**Background**

A medical equipment rental firm lends ultrasound stations to clinics without a sonographer. It needs the patient-side cart of a remote ultrasound robot: a wheeled cabinet whose arm holds a probe on the patient while a distant doctor guides it and talks to the patient by screen, camera and sound. Carts change customers every few weeks, travel by van, and are moved and cleaned by people who don't know them.

**Goals**

- Scan skin 700 to 1,000 mm above the floor, up to 750 mm from the arm's mounting axis, with the probe at any useful tilt.
- Press with up to 40 N, turn the probe at 80°/s or more, and carry tools of 5 kg.
- A stop must remove drive torque whatever the software does. After a stop or power cut, a helper must be able to lift the arm off the patient.
- Gel, splashes and daily disinfectant must do no harm.
- The firm's workshop must be able to change a worn joint or cable alone.

**Constraints**

- 150 carts a year. Build cost up to €30,000 each; tooling up to €60,000 in all.
- Steerable by one person through an 850 mm door, with its wheels turned any way; parked, it passes a 1,650 mm van opening. Mass up to 150 kg.
- IEC 60601-1. No tipping under a 150 N push at 1.2 m, with the arm in its worst position.
- The push handle takes 200 N anywhere along it.
- 230 V supply, 800 W at most, with C14 inlet and DIN 42801 earth stud.
- Houses the fleet's scanner: 292 mm deep, 240 wide, 140 high, 5.5 kg, with three probe ports at the front.
- Tool face to ISO 9409-1-50-4-M6; 15.6-inch display on VESA 75.

---

## What the arm must do

The hard case is the arm stretched level with a 5 kg tool. It sizes the shoulder and, turned sideways, tries to tip the cart. The 40 N press pushes upward and relieves the shoulder.

The probe's face hangs about 290 mm below the last joint's centre. A shoulder at 1,104 mm therefore puts it near 810 mm with the arm level, inside the band of skin heights. Links of 425 and 402 mm, plus 110 mm of wrist, reach 915 mm with the probe upright at the worst height, 1,000 mm.

## Choices that shape the cart

| Choice | Alternative | Why it loses |
|---|---|---|
| Six turning joints | Lifting column with two level links | It needs 300 mm of lift and still three wrist joints. The scanner stands under the arm, so the lift cannot sink into the cabinet |
| Two joint sizes, three of each | One large size | Three large reducers at the wrist add 4.1 kg at about 0.86 m, or 35 N m. The shoulder would need 172 N m against 140 allowed |
| Steel ballast, castors 580 mm apart | Still wider track, no ballast | Dropping 34 kg of plate loses 83 N m. Winning it back takes over 85 mm a side, and the castors then sweep about 990 mm: too wide for the door |
| Formed covers | Moulded covers | Moulds for five large panels would use up the tooling money |
| Cables inside the arm | Cables clipped outside | They snag, and hold gel |

## Drives, joint by joint

| | Base, shoulder, elbow | Three wrist joints |
|---|---|---|
| Need with 5 kg at the flange and the arm stretched, estimated | 137 N m | 11.3 N m |
| Reducer: rated / average / peak | 87 / 140 / 229 N m | 10 / 14 / 36 N m |
| Ratio | 160 | 100 |
| Motor needed / given, 65% efficiency | 1.32 / 1.4 N m | 0.17 / 0.5 N m |
| Brake at the output | 2 × 160 = 320 N m | 0.5 × 100 = 50 N m |
| Output screws hold by friction | 416 N m | 66 N m |

With the probe alone the shoulder needs about 91 N m; 5 kg at 0.937 m adds 46. Tilting the wrist until the flange stands farthest out, at 0.979 m, adds 2 N m more for the load. That makes 139, just below 140. The elbow carries less, and the base lifts nothing on a level floor. At 90°/s the large motors turn at 15 × 160 = 2,400 rpm.

Both sizes are built alike. A frameless motor drives a hollow strain wave reducer whose crossed roller bearing carries the link. A T-shaped housing holds the drive in its barrel and takes a neighbouring joint's flange, or a link, in its neck. Radial screws close each seam under a silicone band, which leaves no open screw heads at the seams.

The link tubes have 3 mm walls, bored to 2.5 mm at the ends. The large joints' peak of 229 N m puts about 34 MPa into the 65 mm forearm tube at a pin hole, the weakest section of the two tubes. The hole's edge sees about three times that, 100 MPa, against a yield of 240. Each end is bonded on a 40 mm plug, and a 5 mm pin sets its angle and backs up the bond.

## Keeping it upright

With the castors trailing inboard, the cart tips about a line 290 − 42 = 248 mm from its middle. The push gives 150 × 1.2 = 180 N m. The ballast plate (441 × 352 × 20 mm, 24 kg) is also the frame's floor. A keel plate of nearly 10 kg hangs below it in the base's window. I estimate 223 N m of righting moment with the probe fitted and 187 with a 5 kg tool, if the cart weighs the 133 kg that its pieces roughly add up to. At the 120 kg budgeted it would be 13 × 9.81 × 0.248 = 32 N m less, which is too little with the tool, so weight saved elsewhere must go back in as ballast.

The cart has no screw feet. They would stand inside the castors' line, so lifting the cart on them would narrow its stance, and people who don't know the cart may do just that. Whether the arm scans steadily on locked castors alone has to be tested.

## Frame, cabinet and skin

A cast base carries a welded frame; four uprights hold three shelves and the top plate. A pedestal of 80 × 80 × 4 mm tube rises from there to the arm. The scanner takes the top shelf, with its ports to the front. The covers carry only light fittings, so each comes off with arm and monitor in place. They are plastic, which lets the router's aerials sit inside.

| Pieces | Material | Process, and what it asks |
|---|---|---|
| Base, housings, elbow bend | A356 | Sand cast: draft, fillets, machined seats |
| Ballast, keel and top plates | S235 | Laser cut: flat outlines |
| Uprights, pedestal | S235 | Sawn tube, welded |
| Shelves | DC01 | Laser cut and bent |
| Front and side covers, doors | ABS V0 | Formed over a raised tool: 3° draft on the covers' sides, generous corners |
| Rear cover, hatches, apron | ABS V0 | Laser cut; the rear cover's top edge is bent hot |
| Two shroud halves | ABS V0 | Injection moulded in aluminium tools: 1.2° draft, no undercuts |
| Fascia, port bezel, caps, blocks | PA12 | Powder printed: no tooling |
| Flanges, carriers, collars | 6061-T6 | Turned |
| Probe clamp | 6061-T6 | Milled |
| Clamp liners and lips | Silicone | Laser cut sheet |

Only the shroud gets moulds. Its deep halves must keep an even wall and a true edge where they meet round the arm.

Reducers, motors, brakes, bearings, castors, supplies, computer, force sensor and monitor support are bought.

## Stop, release and power

The stop button's two contacts hold two monitored relays. These feed every brake and every motor driver's gate supply through one line. When it drops, torque goes and the brakes close, whatever the firmware does.

Holding a key on the deck opens all brakes from a small battery. Base and wrist swing free. Shoulder and elbow have their windings shorted, so they yield to a steady lift and, by estimate, sink at under 2°/s if nobody carries them. Drag then equals weight, so lifting the stretched arm at 2°/s takes about 2 × 91 / 0.937 = 194 N at the probe. If that is too much for a helper, the short needs a resistor; the arm then sinks faster, and its weight alone still takes 97 N.

The arm is limited to 450 W; the 12 V and 24 V loads add about 96 and 29 W. That makes 575 W, which stays below 800 W at the inlet if supplies and transformer together exceed 72% efficiency.

## Wires through turning joints

A bus runs from driver to driver through the hollow joints. Beside it runs the probe's USB line in seven lengths, with a plug pair under each cap, so that a joint or a worn length comes out alone. The probe's turn of 360° over 180 mm twists the wires by 2,000° a metre. From the elbow outward all but the twisted CAN pair lie loose, so that each twists by itself, and the last two lengths use 0.5 mm coax.

An 8 mm kerb on the deck and raised bushes in the top plate are there to keep spills off the electrics.

## Building and servicing

1. Weld and coat the frame; fit castors to the base, and screw the frame on.
2. Fit transformer, inlet panel and loaded shelves.
3. Build the joints aside, then add them from the base outward, threading and plugging the wires at each.
4. Fit tool, caps, deck, shroud, handle and monitor.
5. Fit the covers, the rear cover last. Calibrate; test stop, release, leakage and tipping.

In service, the doors pull off by hand and the hatches behind them unscrew.

## Check against the brief

| Target | Verdict |
|---|---|
| Reach 750 mm at any useful tilt | Met by calculation up to about 32° of tilt back toward the cart; at 45° the reach is about 690 mm. The buyer has yet to say which tilt is useful; more would need longer links. Upright, 915 mm at the worst height. With the probe's face tilted 30° back toward the cart, the wrist stands 204 mm above the shoulder, and the probe gets √(827² − 204²) + 95 − 146 = 750 mm ahead of the axis and 120 mm beside it: 760 mm from it. A 362 mm forearm would fall about 30 mm short there. The 40 mm more carry about 8 kg of wrist and probe and the 5 kg load, so they cost the shoulder 13 × 9.81 × 0.04 = 5 N m, and the longer tube under 1 |
| 40 N press | Within the drives' torque: 40 × 0.937 = 37 N m at the shoulder, against the arm's weight, and 40 × 0.11 = 4.4 N m at the wrist; to be tested |
| 80°/s | Met: 90°/s, with the small motor at 15 × 100 = 1,500 rpm |
| 5 kg tool | Estimated within the average and peak limits with the load's centre at the flange, but above the full-life rating at full stretch; to be tested. The motor's 1.34 of 1.4 N m leaves little for acceleration or a load centred further out. Reducer life and motor heat must be worked out for a real cycle, and the drive enlarged if they fall short |
| Stop, hand release | Provided, but the lifting force isn't shown to suit a helper; to be tested |
| Gel, splashes, disinfectant | To be tested, with disinfectants that the buyer must name: the vents are open, and alcohol can craze ABS. Failure would call for baffles or another plastic |
| Change a joint or cable alone | Provided for by plugs at every joint; to be tested |
| 850 mm door | Met as drawn: castors and pedals sweep about 820 mm; steering it through with 15 mm a side has to be tried |
| 1,650 mm opening | Met: 1,477 mm parked |
| 150 kg | Budgeted at 120 kg, estimated at up to 133 kg; to be weighed |
| 150 N push | At 133 kg, 223 against 180 N m with the probe and 187 with a 5 kg tool, to be tested; **missed with the tool if the cart comes out at 120 kg: about 129 N**, which 11 kg more ballast would cure |
| 200 N on the handle | Met: at its end, 200 × 151 mm gives the rail about 49 MPa. The nearer post takes 200 × 241 / 90 = 536 N, which gives its foot under 100 MPa; both are far below the 240 MPa at which 6061-T6 yields |
| 230 V, 800 W | Expected; to be measured |
| IEC 60601-1 | To be tested |
| Scanner, tool face, display, inlet, stud | Met as drawn: 284 × 150 mm of room for the scanner's 240 × 140, ports to the front; four M6 on a 50 mm circle; VESA 75; C14 and DIN 42801 parts chosen |
| €30,000 and €60,000 | Not costed; both sums must be worked out from quotes before release. Two joint sizes, formed covers, sand castings and printed small parts serve them |

The push with the 5 kg tool sets the track. Castors 510 mm apart would leave 140 N m, enough for about 116 N. Curing that with ballast would take 19 kg more, and 152 kg in all is over the limit. So the castors stand 35 mm further out on each side, on a wider base casting. The cart's weight then gives 133 × 9.81 × 0.248 = 324 N m. The stretched arm with its probe takes about 101 of that and the tool 5 × 9.81 × (0.979 − 0.248) = 36, which leaves 187 against 180. The 133 kg are an estimate, so a tipping test with the 5 kg tool on has to prove it.

Other trade-offs:

- The monitor stands in the arm's circle. The base turns right round only with the monitor swung aside and the upper arm upright.
- Joint ranges are set by the controller; there are no hard stops. A control fault, or a hand on the released arm, can overrun them, so each joint needs a stop that bears its peak torque and can catch it at full speed. How to fit one where the range is a full turn or more has to be worked out.
- The probe line has little spare length, and the wrist has little room for more.
- The reducers' mounting faces must be checked against their maker's drawing before ordering.

I have yet to draw the joint stops into the model below. I won't release it before they are made and the shoulder is shown to bear its 139 N m.

design.py (build123d, millimetres) builds the pieces and their assembly, and ends with product, the parts list, where each made piece names the folder of its shop programs. Its other words: bodies: what moves as one, the first standing still; joins: how the copies of a body hold; joints: a tree, each at 0 in the pose drawn; loops: pins that close a linkage; couples: gears, screws, belts and cables; rolls: how it runs on the floor; order: each copy with the way it comes from, and how far; show: about six seconds of the product at work; along: threaded on before the wire is fixed; yearly: how many are made in a year; spec: the ratings, loads, sizes and flows of such a product; drives: what moves each axis; tools: tool points with their payload; harnesses: wires and cables with their ends, holds and runs, cut to length. Part 1 of 5:

FILE: design.py
"""Patient-side cart of a remote ultrasound robot: wheeled cabinet, six-axis arm, probe holder and monitor."""
from functools import cache
from math import atan2, cos, degrees, hypot, pi, radians, sin, tan
from types import SimpleNamespace as Sizes

from build123d import *


# ---- Base
BASE_TOP, BASE_RAIL, BASE_BOSS, BASE_WALL = 170, 24, 36, 8
BASE_FRONT, BASE_REAR, BASE_HALF = -224, 274, 214
CASTOR_X, CASTOR_Y, CASTOR_TRAIL, CASTOR_BOSS, WHEEL_D = 325, 290, 42, 30, 125
LEG_W, LEG_ANGLE, LEG_TIP, LEG_TIP_R = 66, 40, 34, 24
TRIM_T = 2
BOSS_Z = BASE_TOP - BASE_BOSS
CASTORS = [(sx * CASTOR_X, sy * CASTOR_Y) for sx in (-1, 1) for sy in (-1, 1)]

# ---- Covers
WALL = 3  # formed ABS
COVER_BOTTOM, COVER_TOP = BASE_TOP + TRIM_T + 1, 776  # the covers slide off over the leg trims
FRONT_X, SEAM_X, REAR_X = -248, -154, 275
FRONT_HALF, SIDE_HALF, REAR_HALF = 217, 207, 160
CORNER_R, EDGE_R = 42, 11
COVER_DRAFT = 3
RECESS_X, RECESS_TOP, RECESS_HALF = -228, 256, 142
SKIRT_Z, BELT_Z = 192, 233
TURRET_TOP, TURRET_LEAN, TURRET_DEPTH = 1024, 7, 27
TURRET_HALF_LOW, TURRET_HALF_TOP, TURRET_TRIM_HALF = 106, 97, 144
LEAN_Z = 750
PORT_Z, PORT_PITCH, PORT_W, PORT_H, PORT_X = 642, 60, 32, 110, -239
BEZEL_W, BEZEL_H, BEZEL_R = 298, 186, 30
FASCIA_W, FASCIA_H, FASCIA_UP = 150, 166, 137
CAMERA_V, SPEAKER_V, LIGHT_V, MIC_AT = 31, -32, -75, (-30, 69)
VENTS, VENT_PITCH, VENT_W, VENT_H, VENT_Z = 39, 7, 2.5, 10, 266
DECK_T, DECK_FRONT, DECK_REAR, DECK_HALF = 5, -216, 263, 194
DECK_Z = COVER_TOP + DECK_T
STOP_AT = (-62, -135)
RELEASE_AT, RELEASE_L, RELEASE_W, RELEASE_T = (-120, -130), 46, 14, 1
RELEASE_LEAD, RELEASE_WAY_D = (RELEASE_AT[0] + 16, RELEASE_AT[1]), 16
INLET_AT, EARTH_AT, DATA_AT, DATA_W, DATA_H = (-128, 221), (-88, 209), (52, 221), 122, 54
FLAP_Z, COMB_Z, COMB_TOP = 621, 685, 726
COMB_SLOTS, COMB_RECESS, COMB_RECESS_X = [-74 + 46 * k for k in range(4)], 12, (-118, 94)
LEANING = Plane((FRONT_X, 0, LEAN_Z), x_dir=(0, -1, 0), z_dir=(-cos(radians(TURRET_LEAN)), 0, sin(radians(TURRET_LEAN))))
FASCIA = LEANING.location * Pos(0, FASCIA_UP)
# Shroud rows: height, rear end, half width, corner radius
SHROUD = [(DECK_Z + 3.3, 74, 116, 70), (790, 44, 109, 62), (797, 8, 105, 52), (806, -24, 102, 44), (826, -44, 100, 40), (856, -45, 99, 40),
          (884, -34, 98, 40), (904, -12, 97.3, 40), (920, 12, 96.8, 40), (944, 24, 96, 40), (972, 25, 95, 40), (996, 22, 92, 40),
          (1013, 12, 82, 38), (1022, -6, 64, 34)]
SHROUD_LEAN = 1.95
SHROUD_GAP, SHROUD_GASKET_T = 0.5, 1.5  # foam between the halves, squeezed by a third
DECK_SLOT_X, DECK_SLOT_HALF, KERB_W, KERB_H, KERB_HALF = -57, 60, 6, 8, 103
SHROUD_DRAFT = 1.2

# ---- Handle, holder, monitor
HANDLE_X, HANDLE_Z, HANDLE_HALF, HANDLE_POST_Y, HANDLE_POST_T = 303, 876, 196, 45, 15
HOLDER_X, HOLDER_L, HOLDER_W, HOLDER_TOP, HOLDER_H, HOLDER_T = 170, 84, 72, 724, 81, 3
BOTTLE_D, BOTTLE_AT = 52, (204, -243)
SUPPORT_AT, SUPPORT_PIVOT_Z, SUPPORT_L, SUPPORT_LEAN = (185, -98), 862, 205, 22
MONITOR_YAW, MONITOR_TILT = -16, 12
MONITOR_W, MONITOR_H, MONITOR_SPAN, BEZEL_T, BACK_T = 388, 240, 486, 18, 18
SCREEN_W, SCREEN_H, SCREEN_BORDER, SCREEN_STEP = 346, 196, 9.5, 1.5
MONITOR = Pos(61, -188, 1116) * Rot(0, 0, MONITOR_YAW) * Rot(90 - MONITOR_TILT, 0, 0)

# ---- Arm
ARM_X, SHOULDER_Z, FOOT_H = -112, 1104, 54
UPPER_ARM, FOREARM = 425, 402
UPPER_D, FORE_D, TUBE_WALL = 86, 65, 3
SHOULDER_ANGLE, ELBOW_ANGLE, WRIST_ANGLE = 43, 105, 58
BEND_OFFSET, BEND_L, BEND_END_D = 65, 75, 70
FOOT_D, FOOT_T, FOOT_BOLTS, FOOT_DOWEL = 156, 10, 140, 8
FOOT_DOWEL_FIT, DOWEL_SLOT = FOOT_DOWEL + 0.03, 1  # a dowel that only sets the angle stands in a radial slot, this much longer than wide
SEAM_GAP, STANDOFF, BOARD_T, BOND = 0.6, 20, 1.6, 0.1
GASKET_T, GASKET_ROOM, CAP_SKIRT = 3, 2.1, 1  # foam under each cap, squeezed by 30%
SEAL_DEPTH, SEAL_LEAD_IN = 1.8, 1.5  # a turning 2 mm O-ring, greased and squeezed by 10%
KEY_W, KEY_H, PRESS = 4, 1, 0.02  # keys of the rotor shafts, and the interference of pressed pins
RETAINED = 0.03  # play of a seat that is set with retaining compound
CROSS_SCREW_Z, SOCKET_D = 2.5, 26.5  # the small reducer's input takes three radial screws through a socket
PLUG_L, PLUG_WALL, LINK_PIN, LINK_PIN_L = 40, 4, 5, 10  # each end of a link tube is bonded on a plug and pinned


def code_disc(pairs, pole, spacing):
    """A magnetic nonius disc: pole pairs and pole width of its outer track, and the way to its inner one."""
    r, half = round(pairs * pole / pi - spacing / 2, 2), spacing / 2 + 1.7
    return Sizes(pairs=pairs, pole=pole, r=r, inner=r - half, outer=r + half)


def joint_sizes(**given):
    """One size of joint. Heights run along its axis, from the neck's axis toward the output."""
    j = Sizes(**given)
    j.seat = j.out - j.gear_rise
    j.web_back = j.seat - j.web
    j.input = j.out + 1 - j.gear_length
    j.stack_top = j.input - 3
    j.stack_end = j.stack_top - j.stack
    j.carrier_end = j.stack_end - j.winding - 2
    j.plate_end = j.carrier_end - 8
    j.bearing_top = j.carrier_end + 1
    j.journal = j.bearing[0] + 0.015
    j.brake_end = j.plate_end - j.brake_h
    j.board = j.plate_end - STANDOFF
    j.hub_end, j.key_end = j.brake_end + 2.5, j.brake_end + 6.5
    j.code_face = j.board + 1.4  # 0.5 off the sensors' backs
    j.shaft_end, j.ring_seat = j.code_face + 2.5, j.hub - 0.5
    j.band_bore = j.groove - 0.6  # stretched into its groove, between two shoulders
    j.inner_top = j.key_end + KEY_W / 2 + 0.5 + j.inner_bearing[2]
    j.plug = j.link - 2 * TUBE_WALL + 1
    j.boss = j.board - BOARD_T - STANDOFF
    return j


# Reducer faces: SHG-25-2UH has 12 holes on 102, 16 x M4 x 7 on 77 in its 90 h7 output, and 6 x M3 on 33.5 in its 38 h7 input;
#     SHG-14-2UH has 8 holes on 64, 8 x M3 x 5 on 44 (8 of 12 even places) in its 54 h7 output, and 3 radial M3 in its 20 h7 input.
LARGE = joint_sizes(name="Large", d=124, room=114, mouth=116, out=68, rear=-64, back=-76, cap_d=122, neck=75, neck_d=118, neck_room=109, groove=115,
                    spigot=106, spigot_l=12,
                    m=4, radials=8, radial_l=12, web=8, flange=4.5, ratio=160, torque=(87, 229),
                    gear_d=115, gear_t=9, gear_bolts=102, bolts=12, gear_body=90, gear_depth=27.5, gear_rise=21, gear_length=55.5, gear_bore=29,
                    gear_shaft=38, out_bolts=77, out_places=16, out_thread=7, in_bolts=33.5,
                    stator=85, stack=13, winding=5.5, rim=2.2, stator_bore=63, rotor_bore=51, carrier_d=112, carrier_flange=8, posts=104,
                    bearing=(50, 65, 7), inner_bearing=(35, 44, 5), hub=49, brake_d=84, brake_h=13, brake_bolts=76, tube=26, tube_bore=22,
                    tube_seat=24, motor_code=code_disc(64, 1.5, 3.6), output_code=code_disc(32, 2, 4),
                    board_d=112, board_hole=22, link=UPPER_D, collar_t=13, collar_l=27, pin_angle=180,
                    plugs={"J1": (-14, 44), "J2": (-14, -44), "J3": (38, 23.5), "J4": (38, -19.5), "J5": (1, 48), "J6": (36, -1)})
SMALL = joint_sizes(name="Small", d=84, room=76, mouth=77, out=56, rear=-60, back=-74, cap_d=80, neck=54, neck_d=80, neck_room=72, groove=77.6,
                    spigot=70, spigot_l=9,
                    m=3, radials=6, radial_l=8, web=6, flange=4, ratio=100, torque=(10, 36),
                    gear_d=74, gear_t=7, gear_bolts=64, bolts=8, gear_body=54, gear_depth=26, gear_rise=19, gear_length=52.5, gear_bore=14,
                    gear_shaft=20, out_bolts=44, out_places=12, out_thread=5,
                    stator=60, stack=10, winding=4.5, rim=1.8, stator_bore=43, rotor_bore=33, carrier_d=74, carrier_flange=12, posts=68,
                    bearing=(30, 42, 7), inner_bearing=(17, 23, 4), hub=29.5, brake_d=59, brake_h=12, brake_bolts=51, tube=13.5, tube_bore=10.5,
                    tube_seat=12.5, motor_code=code_disc(64, 1.28, 3.6), output_code=code_disc(32, 1.28, 3.6),
                    board_d=75, board_hole=12, link=FORE_D, collar_t=6, collar_l=15, pin_angle=0,
                    plugs={"J1": (-4, 31.5), "J2": (-4, -31.5), "J3": (27, 14.5), "J4": (27.5, -13), "J5": (-25, 16.5)})
LEAD_NOTCH, CLOCK = 14, -60  # way for the leads, and its angle from the neck
FOOT_TOP = SHOULDER_Z - LARGE.out
MOUNT_Z = FOOT_TOP - FOOT_H

# ---- Tool; heights run from the J6 seam toward the probe
TOOL_FLANGE, TOOL_BOSS, TOOL_BOSS_H, TOOL_RECESS, TOOL_RECESS_H, TOOL_BOLTS = 49, 63, 6.5, 31.5, 6.2, 50  # ISO 9409-1-50-4-M6
TOOL_PIN, TOOL_PIN_DEPTH = 6, TOOL_RECESS_H  # the blind H7 dowel hole of ISO 9409-1-50-4-M6
TOOL_SOCKET_Z, TOOL_SOCKET_ANGLE, TOOL_SOCKET_PITCH = 28, 170, 0.5  # an M8 panel socket mounts by M8 x 0.5
SENSOR_D, SENSOR_H, SENSOR_BLOCK_ANGLE = 82, 27, 100
ADAPTER_T = 10
STEM_L, STEM_W, STEM_T, CLAMP_L, CLAMP_W, CLAMP_T = 57, 40, 8, 50, 62, 14
CLAMP_EDGE, LIP_T = 1.5, 3
PROBE_W, PROBE_T, PROBE_HEAD_W, PROBE_HEAD_T, PROBE_HEAD_L, LINER_T = 42, 16, 76, 32, 42, 1
PROBE_TAIL, PROBE_HANDLE, LINE_PLUG_D, LINE_PLUG_L = 16, CLAMP_L + LIP_T, 10, 30

# ---- Frame
BALLAST_T, BALLAST_FRONT, BALLAST_REAR, BALLAST_HALF = 20, -197, 244, 176
FLOOR_Z, KEEL_GAP = BASE_TOP + BALLAST_T, 9
UPRIGHT, UPRIGHT_WALL, UPRIGHT_XS, UPRIGHT_Y = 30, 4, (-135, 215), 158
TOP_Z, TOP_T, TOP_FRONT, TOP_REAR, TOP_HALF = 750, 8, -238, 266, 200
PEDESTAL, PEDESTAL_WALL, MOUNT_T = 80, 4, 12
SHELF_ZS, SHELF_T, SHELF_FRONT, SHELF_REAR, SHELF_LIP = (310, 430, 568), 2, -205, REAR_X - WALL, 24
SHELF_HALF, SHELF_PLAY = UPRIGHT_Y - UPRIGHT / 2, 2
SHELF_SIDES = {-1: SHELF_PLAY - SHELF_HALF, 1: SHELF_HALF}  # screwed to the far uprights, clear of the near ones
BRACKET_W, BRACKET_H, BRACKET_T, BRACKET_L = 30, 80, 3, 116  # bonded inside the shroud
BLOCK_W, BLOCK_D, BLOCK_H, BLOCK_SCREW = 30, 26, 16, 18  # bonded inside the covers


CUT = Mode.SUBTRACT


def outline(corners, plane=Plane.XY):
    """A flat face through corners (u, v) or (u, v, radius); a negative radius is a chamfer."""
    points, marks = [Vector(*c[:2]) for c in corners], []
    for k, corner in enumerate(corners):
        at, radius = points[k], corner[2] if len(corner) > 2 else 0
        back, on = (points[k - 1] - at).normalized(), (points[(k + 1) % len(points)] - at).normalized()
        if radius < 0:
            marks.append((at - back * radius, None, at - on * radius))
        elif radius:
            half = radians(back.get_angle(on)) / 2
            marks.append((at + back * (radius / tan(half)), at + (back + on).normalized() * (radius / sin(half) - radius),
                          at + on * (radius / tan(half))))
        else:
            marks.append((at, None, at))
    edges = []
    for (start, mid, end), following in zip(marks, marks[1:] + marks[:1]):
        if mid is not None:
            edges.append(Edge.make_three_point_arc(start, mid, end))
        elif (end - start).length > 1e-6:
            edges.append(Edge.make_line(start, end))
        if (following[0] - end).length > 1e-6:
            edges.append(Edge.make_line(end, following[0]))
    face = Face(Wire(edges))
    return plane * (face if face.normal_at().Z > 0 else -face)


def oblong(w, h, r=0, at=(0, 0), plane=Plane.XY):
    """A rectangle with round corners about a point."""
    return outline([(at[0] + a * w / 2, at[1] + b * h / 2, r) for a, b in ((-1, -1), (1, -1), (1, 1), (-1, 1))], plane)


def disc(d, at=(0, 0), plane=Plane.XY):
    return plane * Face(Wire.make_circle(d / 2, Plane((*at, 0))))


def both_sides(half):
    """Corners mirrored about the v axis."""
    return half + [(-c[0], *c[1:]) for c in reversed(half)]


def level(z):
    return Plane.XY.offset(z)


def across(x):
    """The plane at x, with u along y and v along z."""
    return Plane.YZ.offset(x)


def along(y):
    """The plane at y, with u along x and v along z; it looks to -y."""
    return Plane.XZ.offset(-y)


def ring_of(d, count, start=0):
    return [(d / 2 * cos(radians(start + 360 * k / count)), d / 2 * sin(radians(start + 360 * k / count))) for k in range(count)]


def grid(w, h, at=(0, 0)):
    return [(at[0] + a * w / 2, at[1] + b * h / 2) for a in (-1, 1) for b in (-1, 1)]


def spin(profile, mode=Mode.ADD, plane=Plane.XY):
    """Feature: a profile of (radius, height) revolved about the plane's normal."""
    revolve(plane * outline(profile, Plane.XZ), Axis(plane.origin, plane.z_dir), mode=mode)


def pins(points, d, start, end, plane=Plane.XY, mode=Mode.ADD):
    """Feature: round bosses at points of the plane, between two heights above it."""
    extrude([disc(d, at, plane.offset(start)) for at in points], end - start, mode=mode)


def holes(points, d, start, end, plane=Plane.XY):
    pins(points, d, start, end, plane, CUT)


def block(x0, x1, y0, y1, z0, z1, r=0, mode=Mode.ADD):
    """Feature: a box between limits, with its upright edges rounded."""
    extrude(oblong(abs(x1 - x0), abs(y1 - y0), r, ((x0 + x1) / 2, (y0 + y1) / 2), level(z0)), z1 - z0, mode=mode)


PITCH = {2.5: 0.45, 3: 0.5, 4: 0.7, 5: 0.8, 6: 1, 8: 1.25, 12: 1.75}
TAP_DRILL = {2.5: 2.05, 3: 2.5, 4: 3.3, 5: 4.2, 6: 5, 8: 6.8, 12: 10.2}
CLEAR = {2.5: 2.9, 3: 3.4, 4: 4.5, 5: 5.5, 6: 6.6, 8: 9}
CLINCH = {3: (4.2, 6.3, 1.5), 4: (5.4, 7.9, 2)}  # self-clinching nuts: hole, body, height
SINK = 2.24  # ISO 10642 head over thread diameter


def bored(plane, points, d, depth, sink=0, ream=False, blind=False):
    """A set of drilled holes that go in against the plane's normal."""
    return Sizes(plane=plane, points=points, d=d, depth=depth, sink=sink, ream=ream, blind=blind, tap=False)


def tapped(plane, points, m, depth, blind=False, pitch=None):
    return Sizes(plane=plane, points=points, d=m, depth=depth, sink=0, ream=False, blind=blind, tap=True, pitch=pitch or PITCH[m],
                 core=m - pitch if pitch else TAP_DRILL[m])


def drill(sets):
    """Feature: sets of holes; a blind thread is drilled three pitches deeper."""
    for s in sets:
        holes(s.points, s.d, -s.depth, 0, s.plane)
        if s.tap and s.blind:
            holes(s.points, s.core, -s.depth - 3 * s.pitch, 0, s.plane)
        for at in s.points if s.blind and not s.tap else ():
            spin([(0, -s.depth), (s.d / 2, -s.depth), (0, -s.depth - 0.3 * s.d)], CUT, Plane(s.plane.location * Pos(*at)))
        for at in s.points if s.sink else ():
            spin([(0, 0), (s.sink / 2, 0), (0, -s.sink / 2)], CUT, Plane(s.plane.location * Pos(*at)))


def radial_planes(d, count, z, plane=Plane.XY):
    """Planes that touch a cylinder about the plane's normal, evenly spaced."""
    return [Plane(plane.location * Rot(0, 0, (k + 0.5) * 360 / count) * Pos(d / 2, 0, z) * Rot(0, 90, 0)) for k in range(count)]


def turned(profile, sets=()):
    """A round piece from its profile and its holes."""
    with BuildPart() as piece:
        spin(profile)
        drill(sets)
    return piece.part


def sleeve(bore, d, z0, z1, edge=0):
    return [(bore / 2, z0, -edge if bore else 0), (d / 2, z0, -edge), (d / 2, z1, -edge), (bore / 2, z1, -edge if bore else 0)]


def evenly(rows, count):
    """Rows at even steps, on curves that pass through the given ones without overshoot."""
    steps = [hypot(b[0] - a[0], b[1] - a[1]) for a, b in zip(rows, rows[1:])]
    rates = [[(v - u) / h for u, v in zip(a, b)] for a, b, h in zip(rows, rows[1:], steps)]
    slopes = [rates[0], *([2 * p * q / (p + q) if p * q > 0 else 0 for p, q in zip(a, b)] for a, b in zip(rates, rates[1:])), rates[-1]]
    out = []
    for i in range(count):
        s, k = i * sum(steps) / (count - 1), 0
        while k < len(steps) - 1 and s > steps[k]:
            s, k = s - steps[k], k + 1
        t, h = s / steps[k], steps[k]
        out.append([(1 + 2 * t) * (1 - t) ** 2 * a + t * (1 - t) ** 2 * h * p + t * t * (3 - 2 * t) * b + t * t * (t - 1) * h * q
                    for a, b, p, q in zip(rows[k], rows[k + 1], slopes[k], slopes[k + 1])])
    return out


def other_hand(piece):
    with BuildPart() as twin:
        add(piece.mirror(Plane.XZ))
    return twin.part


# ======== Base

UNDER = Plane.XY.rotated((180, 0, 0))


def below(z):
    """The plane at z that looks down; its v runs along -y."""
    return UNDER.offset(-z)


def leg_point(sx, sy, out, side):
    """A point of a leg: so far out from its castor, and so far toward the cart's side."""
    c, s = cos(radians(LEG_ANGLE)), sin(radians(LEG_ANGLE))
    return sx * (CASTOR_X + out * c - side * s), sy * (CASTOR_Y + out * s + side * c)


def leg_corners(sx, inset, grow=0):
    """A far leg's outline from the cabinet's end to its side."""
    c, s, w = cos(radians(LEG_ANGLE)), sin(radians(LEG_ANGLE)), LEG_W / 2 - inset
    end, half = (BASE_REAR if sx > 0 else -BASE_FRONT) - inset + grow, BASE_HALF - inset + grow
    return [(*leg_point(sx, 1, (end - CASTOR_X - w * s) / c, -w), 14 + inset), (*leg_point(sx, 1, LEG_TIP - inset, -w), LEG_TIP_R - inset),
            (*leg_point(sx, 1, LEG_TIP - inset, w), LEG_TIP_R - inset), (*leg_point(sx, 1, (half - CASTOR_Y - w * c) / s, w), 50 + inset)]


def leg_end(sx, sy, z, inset, ramp):
    """The skirt round a castor's boss; it ramps up to the leg."""
    return outline([(*leg_point(sx, sy, a * (LEG_TIP - inset) - ramp * (a < 0), b * (LEG_W / 2 - inset)), (LEG_TIP_R if a > 0 else 13) - inset)
                    for a, b in ((-1, -1), (1, -1), (1, 1), (-1, 1))], level(z))


def base_outline(z, inset=0):
    far = leg_corners(1, inset) + leg_corners(-1, inset)[::-1]
    return outline(far + [(x, -y, r) for x, y, r in reversed(far)], level(z))


BASE_DRAFT, BASE_FILLET = tan(radians(2)), 3
BASE_WINDOW = (330, 220, 40, (20, 0))
FRAME_SCREWS = grid(250, 290, (40, 0))
SIDE_BLOCK_XS, FRONT_BLOCK_YS = (-90, 130), (-60, 60)
SIDE_BLOCK_Y = SIDE_HALF - WALL - BLOCK_SCREW
LOW_BLOCK_SCREWS = [(RECESS_X + WALL + BLOCK_SCREW, y) for y in FRONT_BLOCK_YS] + [(x, s * SIDE_BLOCK_Y) for s in (-1, 1) for x in SIDE_BLOCK_XS]
BASE_EARTH = (-20, -190)
BASE_HOLES = [tapped(below(BOSS_Z), CASTORS, 12, 23, True),
              bored(level(BASE_TOP), FRAME_SCREWS, CLEAR[8], BASE_WALL),
              bored(level(BASE_TOP), LOW_BLOCK_SCREWS, CLEAR[4], BASE_WALL), tapped(level(BASE_TOP), [BASE_EARTH], 4, BASE_WALL)]


def base_casting(stock=0):
    """Ribbed plate, open below, with bosses for the castors; it draws downward from its top face."""
    rail, roof = BASE_TOP - BASE_RAIL, BASE_TOP - BASE_WALL
    with BuildPart() as base:
        loft([base_outline(rail, BASE_RAIL * BASE_DRAFT), base_outline(BASE_TOP)], ruled=True)
        loft([base_outline(rail - 1, BASE_WALL), base_outline(roof, BASE_WALL + 1)], ruled=True, mode=CUT)
        fillet(base.edges().filter_by(lambda e: abs(e.center().Z - roof) < 0.01), BASE_FILLET)
        w, h, r, at = BASE_WINDOW
        loft([oblong(w + 14, h + 14, r + 7, at, level(rail)), oblong(w + 16, h + 16, r + 8, at, level(roof))], ruled=True)
        loft([oblong(w + 2, h + 2, r + 1, at, level(rail - 1)), oblong(w, h, r, at, level(BASE_TOP + 4))], ruled=True, mode=CUT)
        for sx, sy in grid(2, 2):
            loft([leg_end(sx, sy, z, 0.4 + (BASE_TOP - z) * BASE_DRAFT, 1.5 * (z - BOSS_Z) - 8) for z in (BOSS_Z - stock, roof)], ruled=True)
            loft([leg_end(sx, sy, z, BASE_WALL + 1.2 - (roof - z) * BASE_DRAFT, 40) for z in (BOSS_Z - stock, roof)], ruled=True, mode=CUT)
            loft([disc(CASTOR_BOSS + 2 * (z - BOSS_Z) * BASE_DRAFT, (sx * CASTOR_X, sy * CASTOR_Y), level(z)) for z in (BOSS_Z - stock, roof)],
                 ruled=True)
        ceilings = base.faces().filter_by(Axis.Z).filter_by_position(Axis.Z, roof - 0.01, roof + 0.01)
        fillet([e for face in ceilings for wire in face.inner_wires() for e in wire.edges()], BASE_FILLET)
    return base.part


def make_base():
    with BuildPart() as base:
        add(base_casting())
        drill(BASE_HOLES)
    return base.part


def leg_trim(sx):
    with BuildPart() as trim:
        extrude(outline([c if k in (1, 2) else c[:2] for k, c in enumerate(leg_corners(sx, 2, -12))]), TRIM_T)
        block(RECESS_X - 1, REAR_X + 1, -SIDE_HALF - 1, SIDE_HALF + 1, -1, TRIM_T + 1, CORNER_R, CUT)
        block(-186, 196, 0, 300, -1, TRIM_T + 1, mode=CUT)
    return trim.part


def make_front_leg_trim():
    return leg_trim(-1)


def make_rear_leg_trim():
    return leg_trim(1)


def make_front_apron():
    with BuildPart() as apron:
        extrude(outline(both_sides([(152, 0, 2), (146, -BASE_RAIL - 2, 6)])), WALL)
    return apron.part


# ======== Frame

TRANSFORMER_AT = (40, 0)
PANEL_SCREWS = [(y, BASE_TOP + BALLAST_T / 2) for y in (-125, 0, 105)]
PANEL_X, PANEL_T = -222, 3
FRAME_EARTHS = [(-160, -85), (-165, -40), (105, 125), (45, -150)]
BALLAST_HOLES = [tapped(level(BALLAST_T), FRAME_SCREWS + [TRANSFORMER_AT], 8, BALLAST_T), tapped(level(BALLAST_T), FRAME_EARTHS, 4, 10, True),
                 tapped(Plane((BALLAST_FRONT, 0, -BASE_TOP), (0, -1, 0), (-1, 0, 0)), [(-y, z) for y, z in PANEL_SCREWS], 4, 12, True)]


def ballast_outline():
    return oblong(BALLAST_REAR - BALLAST_FRONT, 2 * BALLAST_HALF, 12, ((BALLAST_REAR + BALLAST_FRONT) / 2, 0))


def make_ballast_plate():
    with BuildPart() as plate:
        extrude(ballast_outline(), BALLAST_T)
        drill(BALLAST_HOLES)
    return plate.part


def keel_outline():
    w, h, r, at = BASE_WINDOW
    return oblong(w - 2 * KEEL_GAP, h - 2 * KEEL_GAP, r - KEEL_GAP, at)


def make_keel_plate():
    """More ballast, welded under the frame; it hangs in the base's window. With arm and probe stretched sideways and the castors trailing
    inboard, the cart keeps a righting moment of 223 N m, against the 180 N m of a 150 N push at the monitor."""
    with BuildPart() as plate:
        extrude(keel_outline(), BALLAST_T)
    return plate.part


def square_tube(side, wall, length, sets=()):
    with BuildPart() as tube:
        extrude(oblong(side, side, 1.5 * wall), length)
        extrude(oblong(side - 2 * wall, side - 2 * wall, 0.5 * wall), length, mode=CUT)
        drill(sets)
    return tube.part


# A shelf slides in on four pins, and its notches drop onto them where the screw holes meet.
SHELF_SCREW_DROP, SHELF_NOTCH, SHELF_RAMP, SHELF_PIN, SHELF_PIN_L = 15, 2, 8, 6, 40
SHELF_PIN_DROP = SHELF_LIP - SHELF_NOTCH + SHELF_PIN / 2
UPRIGHT_L, CROSS_L, PEDESTAL_L = TOP_Z - FLOOR_Z, 2 * SHELF_HALF, MOUNT_Z - MOUNT_T - TOP_Z - TOP_T
UPRIGHT_HOLES = [bored(along(-UPRIGHT / 2), [(0, z - SHELF_SCREW_DROP - FLOOR_Z) for z in SHELF_ZS], 5, UPRIGHT),
                 bored(along(-UPRIGHT / 2), [(0, z - SHELF_PIN_DROP - FLOOR_Z) for z in SHELF_ZS], SHELF_PIN - PRESS, UPRIGHT, ream=True)]


def make_upright():
    return square_tube(UPRIGHT, UPRIGHT_WALL, UPRIGHT_L, UPRIGHT_HOLES)


def make_cross_tube():
    return square_tube(UPRIGHT, UPRIGHT_WALL, CROSS_L)


BRACKET_HOLES = [bored(across(BRACKET_T), [(BRACKET_H - 9, z) for z in (-48, 48)], CLEAR[4], BRACKET_T)]
BRACKETS = [Pos(ARM_X - PEDESTAL / 2 - BRACKET_T, s * 94.9, 884) * Rot(90 + s * (90 + SHROUD_LEAN), 0, 0) for s in (-1, 1)]
SHROUD_SCREWS = [tuple((place * Pos(0, *at)).position)[1:] for place in BRACKETS for at in BRACKET_HOLES[0].points]
PEDESTAL_HOLES = [tapped(Plane((-PEDESTAL / 2, 0, -TOP_Z - TOP_T), (0, -1, 0), (-1, 0, 0)), SHROUD_SCREWS, 4, PEDESTAL_WALL)]


def make_pedestal():
    return square_tube(PEDESTAL, PEDESTAL_WALL, PEDESTAL_L, PEDESTAL_HOLES)


FOOT_SCREWS, FOOT_DOWELS = ring_of(FOOT_BOLTS, 4, 45), ring_of(FOOT_BOLTS, 2, 90)
MOUNT_HOLES = [tapped(level(MOUNT_T), FOOT_SCREWS, 8, MOUNT_T), bored(level(MOUNT_T), FOOT_DOWELS, FOOT_DOWEL - 0.02, MOUNT_T, ream=True)]


def mount_outline():
    return disc(FOOT_D + 4) - disc(50)


def make_arm_plate():
    with BuildPart() as plate:
        extrude(mount_outline(), MOUNT_T, dir=(0, 0, 1))
        drill(MOUNT_HOLES)
    return plate.part


LEDGE_IN = 14  # of the covers' top screws from their trimmed edges
LEDGE_Z = COVER_TOP - LEDGE_IN * tan(radians(COVER_DRAFT))
LEDGE_SCREWS = [(SEAM_X - LEDGE_IN, y) for y in (-170, 170)] + [(x, s * (REAR_HALF + LEDGE_IN)) for s in (-1, 1) for x in (-100, 170)]
DECK_SCREWS = [(ARM_X, y) for y in (-80, 80)]
HANDLE_FOOT_XS = (228, 246)
HANDLE_SCREWS = [(x, s * HANDLE_POST_Y) for s in (-1, 1) for x in HANDLE_FOOT_XS]
SUPPORT_SCREWS = [(SUPPORT_AT[0] + x, SUPPORT_AT[1] + y) for x, y in ring_of(54, 3, 60)]
CABLE_WAYS, CABLE_WAY_D = [(-185, 0), (ARM_X + 14, 0), SUPPORT_AT, STOP_AT], 36  # to the turret, the arm, the monitor and the stop button
TOP_HOLES = [bored(level(TOP_T), LEDGE_SCREWS, CLEAR[4], TOP_T), tapped(level(TOP_T), DECK_SCREWS, 6, TOP_T),
             bored(level(TOP_T), HANDLE_SCREWS + SUPPORT_SCREWS, CLEAR[6], TOP_T)]


def top_outline():
    """It roofs the electrics: each opening has a bush that stands proud, and a spill runs off its edges, outside the shelves."""
    plate = oblong(TOP_REAR - TOP_FRONT, 2 * TOP_HALF, CORNER_R - 4, ((TOP_REAR + TOP_FRONT) / 2, 0))
    return plate - [disc(CABLE_WAY_D, at) for at in CABLE_WAYS] - disc(RELEASE_WAY_D, RELEASE_LEAD)


def make_top_plate():
    with BuildPart() as plate:
        extrude(top_outline(), TOP_T, dir=(0, 0, 1))
        drill(TOP_HOLES)
    return plate.part


# Bought units on the shelves: shelf, middle in x, length, width, height
UNITS = {
    "Arm supply": (0, -100, 124, 225, 41),
    "System supply": (0, 35, 115, 215, 30),
    "Control supply": (0, 155, 97, 129, 30),
    "Release battery": (0, 235, 44, 130, 50),
    "Computer": (1, -60, 200, 180, 60),
    "Arm controller": (1, 100, 90, 160, 55),
    "Router": (1, 190, 70, 100, 34),
    "Scanner": (2, -76, 292, 240, 140),
    "Shunt regulator": (2, 225, 40, 100, 32),
}
POWER_BOARD, POWER_BOARD_AT = (100, 130), (150, 60)
POWER_BOARD_SCREWS = grid(POWER_BOARD[0] - 10, POWER_BOARD[1] - 10)
BOARD_FEET = [(POWER_BOARD_AT[0] + x, POWER_BOARD_AT[1] + y) for x, y in POWER_BOARD_SCREWS]
POWER_PLUGS = {"J1": (-14, 54), "J2": (-28, -52), "J3": (-5, -56), "J4": (35, 14), "J5": (22, 55), "J6": (16, -56), "J7": (40, -14), "J8": (33, -56),
               "J9": (40, 30), "J10": (40, 44)}
REAR_SCREW_YS = (-120, 120)


def unit_screws(name):
    shelf, x, length, width, height = UNITS[name]
    return grid(min(length - 20, 220), width + 12, (x, 0))


SHELF_HOLES = [bored(level(SHELF_T), sorted({at for name in UNITS for at in unit_screws(name)}), CLINCH[4][0], SHELF_T),
               bored(level(SHELF_T), BOARD_FEET, CLINCH[3][0], SHELF_T),
               bored(across(SHELF_REAR), [(y, -SHELF_SCREW_DROP) for y in REAR_SCREW_YS], CLINCH[4][0], SHELF_T),
               bored(Plane((0, SHELF_HALF, -SHELF_SCREW_DROP), (1, 0, 0), (0, 1, 0)), [(x, 0) for x in UPRIGHT_XS], CLINCH[4][0], SHELF_T)]
LIP_EDGE = [(SHELF_FRONT, SHELF_RAMP), (SHELF_FRONT + SHELF_RAMP, 0),
            *((x + u, rise) for x in UPRIGHT_XS for u, rise in ((-4, 0), (-2, SHELF_NOTCH), (2, SHELF_NOTCH), (4, 0)))]


def make_power_board():
    with BuildPart() as board:
        extrude(oblong(*POWER_BOARD, 3), BOARD_T)
        holes(POWER_BOARD_SCREWS, 3.2, 0, BOARD_T)
        holes([(POWER_PLUGS["J1"][0] + x, POWER_PLUGS["J1"][1] - 3.2) for x in (-10.9, 10.9)], 3, 0, BOARD_T)  # pegs of the Mega-Fit header
    return board.part


def make_shelf():
    t, end = SHELF_T, SHELF_REAR - 8
    with BuildPart() as shelf:
        near, far = ([(y, t, 2 * t), (y, -SHELF_LIP), (y - s * t, -SHELF_LIP), (y - s * t, 0, t)] for s, y in SHELF_SIDES.items())
        extrude(outline(far + near[::-1], across(SHELF_FRONT)), end - SHELF_FRONT)
        scrap = [*LIP_EDGE, (LIP_EDGE[-1][0], -1), (SHELF_FRONT, -1)]
        extrude(outline([(x, rise - SHELF_LIP) for x, rise in scrap], Plane.XZ), SHELF_HALF, both=True, mode=CUT)
        extrude(outline([(end, t), (SHELF_REAR, t, 2 * t), (SHELF_REAR, -SHELF_LIP), (SHELF_REAR - t, -SHELF_LIP), (SHELF_REAR - t, 0, t), (end, 0)],
                        along(SHELF_HALF - 10)), 2 * SHELF_HALF - 20)
        drill(SHELF_HOLES)
    return shelf.part


# Sockets in the inlet panel: middle (y, z), cut-out, flange, way to each screw, depth
SOCKETS = {
    "Mains inlet": (INLET_AT, (27.5, 47.5), (31, 51.5), (20, 0), 24),
    "USB socket": ((60, 233), (52, 12), (74, 18), (32, 0), 26),
    "Network socket": ((60, 209), (52, 17), (74, 21), (32, 0), 30),
    "HDMI socket": ((6, 221), (7, 17), (10, 36), (0, 14), 22),
}


def socket_screws(name):
    (y, z), cut, flange, (dy, dz), depth = SOCKETS[name]
    return [(y + k * dy, z + k * dz) for k in (-1, 1)]


PANEL_HOLES = [tapped(level(PANEL_T), [at for name in SOCKETS for at in socket_screws(name)], 3, PANEL_T)]


def panel_outline():
    legs = [corner for y, z in PANEL_SCREWS for corner in ((y - 15, FLOOR_Z, 2), (y - 15, z - 8, 2), (y + 15, z - 8, 2), (y + 15, FLOOR_Z, 2))]
    face = outline([(-158, FLOOR_Z, 3), *legs, (128, FLOOR_Z, 3), (128, 253, 3), (-158, 253, 3)]) - disc(6.4, EARTH_AT)
    return face - [oblong(*cut, 1, at) for at, cut, *rest in SOCKETS.values()] - [disc(CLEAR[4], at) for at in PANEL_SCREWS]


def make_inlet_panel():
    with BuildPart() as panel:
        extrude(panel_outline(), PANEL_T, dir=(0, 0, 1))
        drill(PANEL_HOLES)
    return panel.part


# ======== Covers

def front_plan(x, half, r, z, inset):
    """Plan of the front cover, run on past the seam; its sides have draft."""
    lean = tan(radians(COVER_DRAFT))
    side = [(x + inset, half - inset - (SEAM_X - x) * lean, r - inset), (SEAM_X + 12, half - inset + 12 * lean)]
    return outline(side + [(c[0], -c[1], *c[2:]) for c in reversed(side)], level(z))


@cache
def front_body(inset):
    """The front cover as a solid, less inset all round."""
    lean, low = tan(radians(COVER_DRAFT)), COVER_BOTTOM - 12
    with BuildPart() as body:
        extrude(front_plan(FRONT_X, FRONT_HALF, CORNER_R, BELT_Z + inset / 4, inset), TURRET_TOP - BELT_Z + 10)
        views = []
        for x in (FRONT_X - 1, SEAM_X + 13):
            less = inset + (SEAM_X - x) * lean
            views.append(outline(both_sides([(250, low), (250, COVER_TOP - less), (TURRET_HALF_LOW + 2 - less, COVER_TOP - less, 38 + less),
                                             (TURRET_HALF_TOP + 2 - less, TURRET_TOP + 2 - less, 38 - less)]), across(x)))
        loft(views, ruled=True, mode=Mode.INTERSECT)
        extrude(oblong(600, 700, plane=LEANING.offset(-inset)), 80, mode=CUT)
        skin = [f for f in body.faces() if f.normal_at().X < -0.5 or abs(f.center().Y) > FRONT_HALF - 10]
        crown = [f for f in body.faces() if f.bounding_box().min.Z > COVER_TOP - 10]
        fillet([e for f in crown for e in f.edges() if any(e in g.edges() for g in skin)], EDGE_R - inset)
        skirt = front_plan(RECESS_X, SIDE_HALF, CORNER_R, SKIRT_Z + inset / 4, inset)
        loft([skirt, front_plan(FRONT_X, FRONT_HALF, CORNER_R, BELT_Z + inset / 4, inset)], ruled=True)
        extrude(skirt, low - SKIRT_Z - inset / 4)
        recess = [outline(both_sides([(RECESS_HALF + 36 + more, low - 5), (RECESS_HALF + 14 + more, RECESS_TOP + more, 8 + more)]), across(x + inset))
                  for x, more in ((RECESS_X, 0.42 * inset), (FRONT_X - 2, 22 + 0.42 * inset))]
        loft(recess, ruled=True, mode=CUT)  # recess for the sockets
    return body.part


@cache
def side_body(inset):
    """The near rear-quarter cover as a solid, run on past its trimmed edges."""
    depth, lean = SIDE_HALF - REAR_HALF, tan(radians(COVER_DRAFT))
    y0, y1 = -SIDE_HALF + inset, -REAR_HALF + 12
    with BuildPart() as body:
        extrude(outline([(SEAM_X - 12, y0), (REAR_X - inset - depth * lean, y0, CORNER_R - inset), (REAR_X - inset + 12 * lean, y1),
                         (SEAM_X - 12, y1)],
                        level(COVER_BOTTOM - 12)), COVER_TOP)
        extrude(oblong(900, 300, plane=Plane((0, -REAR_HALF, COVER_TOP - inset), x_dir=(1, 0, 0), z_dir=(0, -lean, 1))), 300, mode=CUT)
        top = body.faces().sort_by(Axis.Z)[-1]
        fillet([e for e in top.edges() if e.center().Y < y1 - 1 and e.center().X > SEAM_X], EDGE_R - inset)
    return body.part


def door_outline(rim, y, more=0):
    """The side door's edge (rim = 1) or the border of its raised face (rim = 0)."""
    corners = [(SEAM_X - 12, 229 - 32 * rim - more), (205 + 11 * rim + more, 289 - 20 * rim - more, 88 + 6 * rim + more),
               (106 + 9 * rim + more, 757 + 8 * rim + more, 24 + 8 * rim + more), (SEAM_X - 12, 757 + 8 * rim + more)]
    return outline(corners, along(y))


@cache
def door_body(inset):
    with BuildPart() as body:
        loft([door_outline(1, -SIDE_HALF - WALL + inset, -0.3 * inset), door_outline(0, -FRONT_HALF + inset, -0.3 * inset)], ruled=True)
    return body.part


@cache
def shroud_body(wall):
    """The near half of the shroud round the pedestal as a solid, or with a wall the room in it; it draws toward -y."""
    sections, rows, lean = [], evenly(SHROUD, 25), tan(radians(SHROUD_DRAFT))
    for k, (z, rear, half, r) in enumerate(rows):
        before, after = rows[max(k - 1, 0)], rows[min(k + 1, len(rows) - 1)]
        slope = atan2(before[1] - after[1], after[0] - before[0])
        z, rear, half, front = z - wall * sin(slope), rear - wall * cos(slope), half - wall, FRONT_X - wall
        taper = lean / max(cos(slope), 0.25)
        sections.append(outline([(front, -half), (rear - half * taper, -half, r - wall), (rear + wall * taper, wall), (front, wall)], level(z)))
    neck = LARGE.d / 2 - wall
    with BuildPart() as body:
        loft(sections)
        extrude(sections[0], -WALL)
        extrude(oblong(600, 400, plane=Plane((0, 0, SHROUD[-1][0] - wall - 0.2), (1, 0, 0), (0, -lean, 1))), 20, mode=CUT)
        spin([(0, 1008 - wall), (neck + 22 + wall / 2, 1008 - wall), (neck + 4, 1026 - wall / 2, 14), (neck + 0.5, FOOT_TOP - 0.5 + wall / 6),
              (0, FOOT_TOP - 0.5 + wall / 6)],
             plane=Plane((ARM_X, 0, 0), (0, 1, 0), (0, 0, 1)))
    return body.part


INLET_OUTLINE = [(INLET_AT[0] + u, INLET_AT[1] + v, 4) for u, v in both_sides([(16, -26.5), (26.5, 0), (16, 26.5)])]


def front_openings():
    """Port window, data window, inlet and stud, seen along x."""
    return [oblong(BEZEL_W - 10, BEZEL_H - 10, BEZEL_R - 5, (0, PORT_Z)), oblong(DATA_W, DATA_H, 5, DATA_AT), outline(INLET_OUTLINE),
            disc(11.8, EARTH_AT)]


def fascia_outline(inset, z=0):
    return outline(both_sides([(FASCIA_W / 2 + 2 - inset, inset - FASCIA_H / 2, 22 - inset),
                               (FASCIA_W / 2 - 3 - inset, FASCIA_H / 2 - inset, 22 - inset)]), level(z))


def make_front_cover():
    with BuildPart() as cover:
        add(front_body(0))
        add(front_body(WALL), mode=CUT)
        block(SEAM_X, 0, -300, 300, 0, 1100, mode=CUT)
        block(-300, 0, -300, 300, 0, COVER_BOTTOM, mode=CUT)
        extrude(oblong(2 * TURRET_TRIM_HALF, 400, 0, (0, 200), LEANING.offset(-TURRET_DEPTH)), -100, mode=CUT)
        extrude(FASCIA * fascia_outline(4, 1), -WALL - 2, mode=CUT)
        extrude([across(FRONT_X - 1) * f for f in front_openings()], 30, mode=CUT)
        with BuildSketch(across(FRONT_X - 1)):
            with Locations((0, VENT_Z)), GridLocations(VENT_PITCH, 0, VENTS, 1):
                SlotOverall(VENT_H, VENT_W, rotation=90)
        extrude(amount=30, mode=CUT)
    return cover.part


# A door pulls off its four studs by hand. Behind it a hatch, screwed on from outside, shuts the service opening
SIDE_WINDOW, POCKET_WINDOW = (235, 280, 4, (-17.5, 460)), (235, 116, 4, (-17.5, 672))
HATCH_W, HATCH_H, HATCH_T, HATCH_EDGE, HATCH_BOSS_D, HATCH_BOSS_H = 266, 300, 2, 7, 14, 8
HATCH_SCREWS = grid(HATCH_W - 2 * HATCH_EDGE, 220, SIDE_WINDOW[3])
DOOR_STUDS, STUD_HOLE, STUD_BARB = [(-120, 280), (-125, 741), (150, 380), (70, 741)], 10, 0.3
STUD_FLATS, STUD_RETURN = 5, 30
HOLDER_SCREWS = [(HOLDER_X + x, HOLDER_TOP - 18) for x in (10, 54)]


def side_holes(near, plane=along(-SIDE_HALF)):
    return [bored(plane, HATCH_SCREWS + HOLDER_SCREWS * near, CLEAR[4], WALL), bored(plane, DOOR_STUDS, STUD_HOLE, WALL)]


def side_windows(near, y):
    return [oblong(*window, along(y)) for window in [SIDE_WINDOW] + [POCKET_WINDOW] * near]


def side_cover(near):
    with BuildPart() as cover:
        add(side_body(0))
        add(side_body(WALL), mode=CUT)
        block(-300, SEAM_X + 1, -300, 0, 0, 900, mode=CUT)
        block(-300, 300, -300, 0, 0, COVER_BOTTOM, mode=CUT)
        block(-300, 300, -REAR_HALF, 0, 0, 900, mode=CUT)
        extrude(side_windows(near, WALL + 1 - SIDE_HALF), WALL + 2, mode=CUT)
        drill(side_holes(near))
    return cover.part


def make_near_side_cover():
    return side_cover(True)


def make_far_side_cover():
    return other_hand(side_cover(False))


DOOR_FLANGE = 3


def flap_window(inset=0):
    return [(-144 + inset, FLAP_Z - 2 + inset, 4 + 3 * inset), (129 - inset, FLAP_Z - 2 + inset, 6 + 2 * inset),
            (106 - inset, COMB_TOP + 2 - inset, 10 - inset), (-144 + inset, COMB_TOP + 2 - inset, 10 - inset)]


def door(near):
    with BuildPart() as panel:
        add(door_body(0))
        extrude(door_outline(1, -SIDE_HALF, DOOR_FLANGE), WALL)
        add(door_body(WALL), mode=CUT)
        block(-300, SEAM_X + 1, -300, 0, 0, 900, mode=CUT)
        if near:
            extrude(outline(flap_window(), along(-SIDE_HALF)), 12, mode=CUT)
    return panel.part


def make_near_door():
    return door(True)


def make_far_door():
    return other_hand(door(False))


PAD_D, PAD_H = 16, FRONT_HALF - WALL - SIDE_HALF


def make_hatch():
    with BuildPart() as hatch:
        extrude(oblong(HATCH_W, HATCH_H, HATCH_EDGE, SIDE_WINDOW[3]), HATCH_T)
        holes(HATCH_SCREWS, CLEAR[4], 0, HATCH_T)
    return hatch.part

def make_hatch_boss():
    """Bonded inside a side cover; it holds the insert of a hatch screw."""
    return turned(sleeve(5, HATCH_BOSS_D, 0, HATCH_BOSS_H))


def make_door_stud():
    """A pad with a split pin, flatted where it cannot flex; its barbs ramp both ways, so that a pull frees the door."""
    r, root, tip, ramp = STUD_HOLE / 2, PAD_H - 2, -WALL - 4, 1 / tan(radians(STUD_RETURN))
    with BuildPart() as stud:
        spin([(0, tip), (r - 0.5, tip), (r + STUD_BARB, -WALL - 1), (r + STUD_BARB, -WALL - STUD_BARB * ramp), (r - 0.2, 0.2 * ramp - WALL),
              (r - 0.2, root - 0.8), (r + 0.6, root), (0, root)])
        block(-PAD_D, PAD_D, -STUD_FLATS / 2, STUD_FLATS / 2, tip, root, mode=Mode.INTERSECT)
        extrude(oblong(3.6, 2 * (root - tip), 1.2, (0, tip), Plane.XZ), PAD_D, both=True, mode=CUT)
        spin([(0, root), (r + 1.2, root), (r + 1.2, 0), (PAD_D / 2, 0), (PAD_D / 2, PAD_H), (0, PAD_H)])
    return stud.part


def make_cover_block():
    with BuildPart() as part:
        block(BLOCK_SCREW - BLOCK_D, BLOCK_SCREW, -BLOCK_W / 2, BLOCK_W / 2, 0, BLOCK_H, 1)
        holes([(0, 0)], 5, 0, 11)
    return part.part


def make_ledge_block():
    """Bonded under a cover's top edge, and screwed from below the top plate."""
    with BuildPart() as part:
        height = LEDGE_Z - WALL - TOP_Z - TOP_T
        block(-8, 8, -12, 12, 0, height + 2, 3)
        extrude(oblong(40, 40, plane=Plane((0, 0, height), (0, 1, 0), (tan(radians(COVER_DRAFT)), 0, 1))), 5, mode=CUT)
        holes([(0, 0)], 5, 0, 11)
    return part.part


FANS, FAN_SIZE, FAN_T, FAN_PITCH = [(y, 665) for y in (-65, 65)], 120, 25, 105
FAN_SCREWS = [at for fan in FANS for at in grid(FAN_PITCH, FAN_PITCH, fan)]
REAR_SCREWS = [(y, z - SHELF_SCREW_DROP) for z in SHELF_ZS[::2] for y in REAR_SCREW_YS]
REAR_LIP_X, INTAKE_Z, FILTER_T = 255, 235, 5


def rear_openings():
    slots = [(92 - 2.5 * k * k, (y, z + 12 * k)) for y, z in FANS for k in range(-4, 5)] + [(110, (y, INTAKE_Z + 12 * k)) for y, z in FANS
            for k in range(-2, 3)]
    return [oblong(length, 6, 2.5, at) for length, at in slots] + [disc(5.2, at) for at in FAN_SCREWS] + [disc(CLEAR[4], at) for at in REAR_SCREWS]


def make_rear_cover():
    with BuildPart() as cover:
        extrude(outline([(REAR_X, COVER_BOTTOM), (REAR_X, COVER_TOP, EDGE_R), (REAR_LIP_X, COVER_TOP), (REAR_LIP_X, COVER_TOP - WALL),
                         (REAR_X - WALL, COVER_TOP - WALL, EDGE_R - WALL), (REAR_X - WALL, COVER_BOTTOM)], along(REAR_HALF - 1)), 2 * REAR_HALF - 2)
        extrude([across(REAR_X - WALL) * f for f in rear_openings()], WALL, mode=CUT)
    return cover.part


def make_filter_mat():
    with BuildPart() as mat:
        extrude(oblong(270, 84, 6), FILTER_T)
    return mat.part


DECK_EDGE = 3
DECK_SLEEVE = 12  # handle and monitor support are clamped to the frame through metal only
DECK_HOLES = [bored(level(DECK_T), HANDLE_SCREWS + SUPPORT_SCREWS, DECK_SLEEVE + 1, DECK_T),
              bored(level(DECK_T), DECK_SCREWS, CLEAR[6], DECK_T, SINK * 6), bored(level(DECK_T - RELEASE_T), [RELEASE_LEAD], 8, DECK_T - RELEASE_T)]
DECK_OPENINGS = [(16.2, STOP_AT), (26, SUPPORT_AT)]


def deck_outline():
    far = [(DECK_REAR, DECK_HALF, 30), (DECK_FRONT, DECK_HALF, 24), (DECK_FRONT, DECK_SLOT_HALF, 6), (DECK_SLOT_X, DECK_SLOT_HALF, 12)]
    return outline(far + [(x, -y, r) for x, y, r in reversed(far)])


def release_outline(play=0, z=0):
    return oblong(RELEASE_L + 2 * play, RELEASE_W + 2 * play, 5.5 + play, RELEASE_AT, level(z))


def make_deck():
    with BuildPart() as deck:
        extrude(deck_outline(), DECK_T)
        fillet(deck.faces().sort_by(Axis.Z)[-1].edges(), DECK_EDGE)
        extrude([disc(*opening) for opening in DECK_OPENINGS], DECK_T, mode=CUT)
        extrude(release_outline(0.2, DECK_T), -RELEASE_T, mode=CUT)
        drill(DECK_HOLES)
    return deck.part


def kerb_outline():
    x, y = DECK_FRONT + KERB_W, DECK_SLOT_HALF + KERB_W
    far = [(DECK_SLOT_X + KERB_W, y, 12 + KERB_W), (x, y, 3), (x, KERB_HALF), (DECK_FRONT, KERB_HALF), (DECK_FRONT, DECK_SLOT_HALF, 6),
           (DECK_SLOT_X, DECK_SLOT_HALF, 12)]
    return outline(far + [(c[0], -c[1], *c[2:]) for c in reversed(far)])


def make_deck_kerb():
    """Solvent-bonded round the deck's slot: what creeps under the shroud stays on the deck"""
    with BuildPart() as kerb:
        extrude(kerb_outline(), KERB_H)
    return kerb.part


# The shroud's rear seam, from its foot to its collar: x, z and radius, just under the skin
SHROUD_SEAM = [(73.5, 784), (-22, 802.5, 60), (-44, 814, 18), (-46, 882.5, 61), (25, 928.5, 44), (23, 1013.5, 35), (-8, 1021, 20), (-44.5, 1021, 10),
               (-50, 1035)]
SHROUD_SEAM_INSIDE = [(-55, 1035), (-48, 1016, 15), (-9, 1016, 15), (18, 1010, 30), (20, 931, 39), (-51, 885, 66), (-49, 811, 23), (-24, 797.5, 65),
                      (55, 781.5), (73.5, 781.5)]


def make_shroud_gasket():
    with BuildPart() as gasket:
        extrude(outline(SHROUD_SEAM + SHROUD_SEAM_INSIDE), SHROUD_GASKET_T)
    return gasket.part


@cache
def make_near_shroud():
    with BuildPart() as half:
        add(shroud_body(0))
        block(-300, 200, -SHROUD_GAP, 200, 700, 1100, mode=CUT)
        add(shroud_body(WALL), mode=CUT)
        extrude(oblong(400, 800, plane=Plane(LEANING.offset(-TURRET_DEPTH - 0.2).location * Rot(0, 0.6, 0))), 100, mode=CUT)
        hatch = Plane((-172, 1 - 98.4, 874), (1, 0, 0), (0, -1, tan(radians(SHROUD_LEAN))))
        extrude(oblong(46, 76, 11, plane=hatch) - oblong(43, 73, 9.5, plane=hatch), 3, dir=(0, -1, 0), mode=CUT)
        extrude([oblong(12, 3.5, 1.5, (-8, v), hatch.offset(-5)) for v in (-7, 14)], 9, dir=(0, -1, 0), mode=CUT)
    return half.part


def make_shroud_bracket():
    with BuildPart() as bracket:
        extrude(outline([(0, 0), (BRACKET_W, 0), (BRACKET_W, BRACKET_T), (BRACKET_T, BRACKET_T), (BRACKET_T, BRACKET_H), (0, BRACKET_H)]),
                BRACKET_L / 2, both=True)
        drill(BRACKET_HOLES)
    return bracket.part


def make_far_shroud():
    return other_hand(make_near_shroud())


CAMERA_SCREWS = [(u, CAMERA_V) for u in (-30, 30)]


def make_fascia():
    with BuildPart() as fascia:
        extrude(fascia_outline(0), 2.5)
        chamfer(fascia.faces().sort_by(Axis.Z)[-1].edges(), 1)
        extrude(fascia_outline(4.6), -WALL)
        with BuildSketch(level(1.5)):  # ribs
            with Locations((0, 9)), GridLocations(0, 4, 1, 35):
                Rectangle(FASCIA_W, 1.8)
            add(fascia_outline(3), mode=Mode.INTERSECT)
        extrude(amount=1, mode=CUT)
        brow = both_sides([(58, -FASCIA_H / 2 - 1), (50, LIGHT_V + 11, 6)])  # step round the light strip
        extrude(outline(brow, level(1.5)), 1, mode=CUT)
        pins(CAMERA_SCREWS, 8, -9, 0)
        pins([(0, SPEAKER_V)], 55, -6, 0)
        holes([(0, SPEAKER_V)], 50.4, -6, -WALL)
        pins([MIC_AT], 14, -7, 0)
        holes([MIC_AT], 10, -7, -WALL)
        holes(CAMERA_SCREWS, 2.3, -9, 0)
        openings = [oblong(46, 42, 7, (0, CAMERA_V)), oblong(94, 6, 2.5, (0, LIGHT_V + 2))]
        openings += [oblong(44 - abs(k - 2) * 2, 3, 1.2, (0, SPEAKER_V - 15 + 8 * k))
                     for k in range(5)] + [oblong(6, 1.8, 0, (MIC_AT[0], MIC_AT[1] + v)) for v in (-4, 0)]
        extrude([level(-WALL) * f for f in openings], 6, mode=CUT)
    return fascia.part


def make_port_bezel():
    with BuildPart() as bezel:
        def funnel(wall):
            return [oblong(BEZEL_W - less + 2 * wall, BEZEL_H - 0.7 * less - 5 + 2 * wall, BEZEL_R - less / 5 - 5 + wall, plane=level(z))
                    for less, z in ((18, 0), (66, -18))]
        extrude(oblong(BEZEL_W, BEZEL_H, BEZEL_R), 2.5)
        extrude(funnel(0)[0], 2.5, mode=CUT)
        fillet(bezel.faces().sort_by(Axis.Z)[-1].edges(), 1.5)
        loft(funnel(3.3), ruled=True)
        extrude(funnel(3.3)[1], -2.5)
        loft(funnel(0), ruled=True, mode=CUT)
        extrude([oblong(PORT_W + 3, PORT_H + 3, 5, (k * PORT_PITCH, 0)) for k in (-1, 0, 1)], -30, mode=CUT)
    return bezel.part


# The flap and its comb swing down together from a pocket that stows the second probe.
FLAP_GRIPS = (66, 78, 90)
FLAP_PIVOT, FLAP_LUGS, FLAP_OPEN = (7.5 - FRONT_HALF, FLAP_Z + 7), (-105, 70), 51
POCKET_X, POCKET_Y, POCKET_Z, FLAP_MAGNET = (-133, 98), -179, (FLAP_Z - 5, COMB_TOP + 2), (-126, 712)


def make_probe_pocket():
    (x0, x1), (z0, z1), (y, z) = POCKET_X, POCKET_Z, FLAP_PIVOT
    with BuildPart() as pocket:
        block(x0, x1, -SIDE_HALF - 2, POCKET_Y, z0, z1)
        block(x0 - 14, x1 + 9, -SIDE_HALF - 2, -SIDE_HALF, z0 + 24, z1 + 4)
        block(x0 + 2.5, x1 - 2.5, -SIDE_HALF - 3, POCKET_Y - 2.5, z0 + 2.5, z1 - 2.5, mode=CUT)
        holes([FLAP_PIVOT], 16, x0, x1, Plane.YZ)
        for x in FLAP_LUGS:
            pins([FLAP_PIVOT], 7, x - 5, x + 5, Plane.YZ)
            extrude(outline([(y, z - 3.5), (y + 10, z - 3.5), (y + 12, z0), (POCKET_Y, z0), (POCKET_Y, z + 16), (y, z + 3.5)], across(x - 5)), 10)
        holes([FLAP_PIVOT], 3.1, x0, x1, Plane.YZ)
        block(x0, FLAP_MAGNET[0] + 6, -SIDE_HALF - 3.5, -SIDE_HALF + 3, FLAP_MAGNET[1] - 6, z1)
        holes([FLAP_MAGNET], 6.2, -3, 0, along(-SIDE_HALF - 3.5))
    return pocket.part
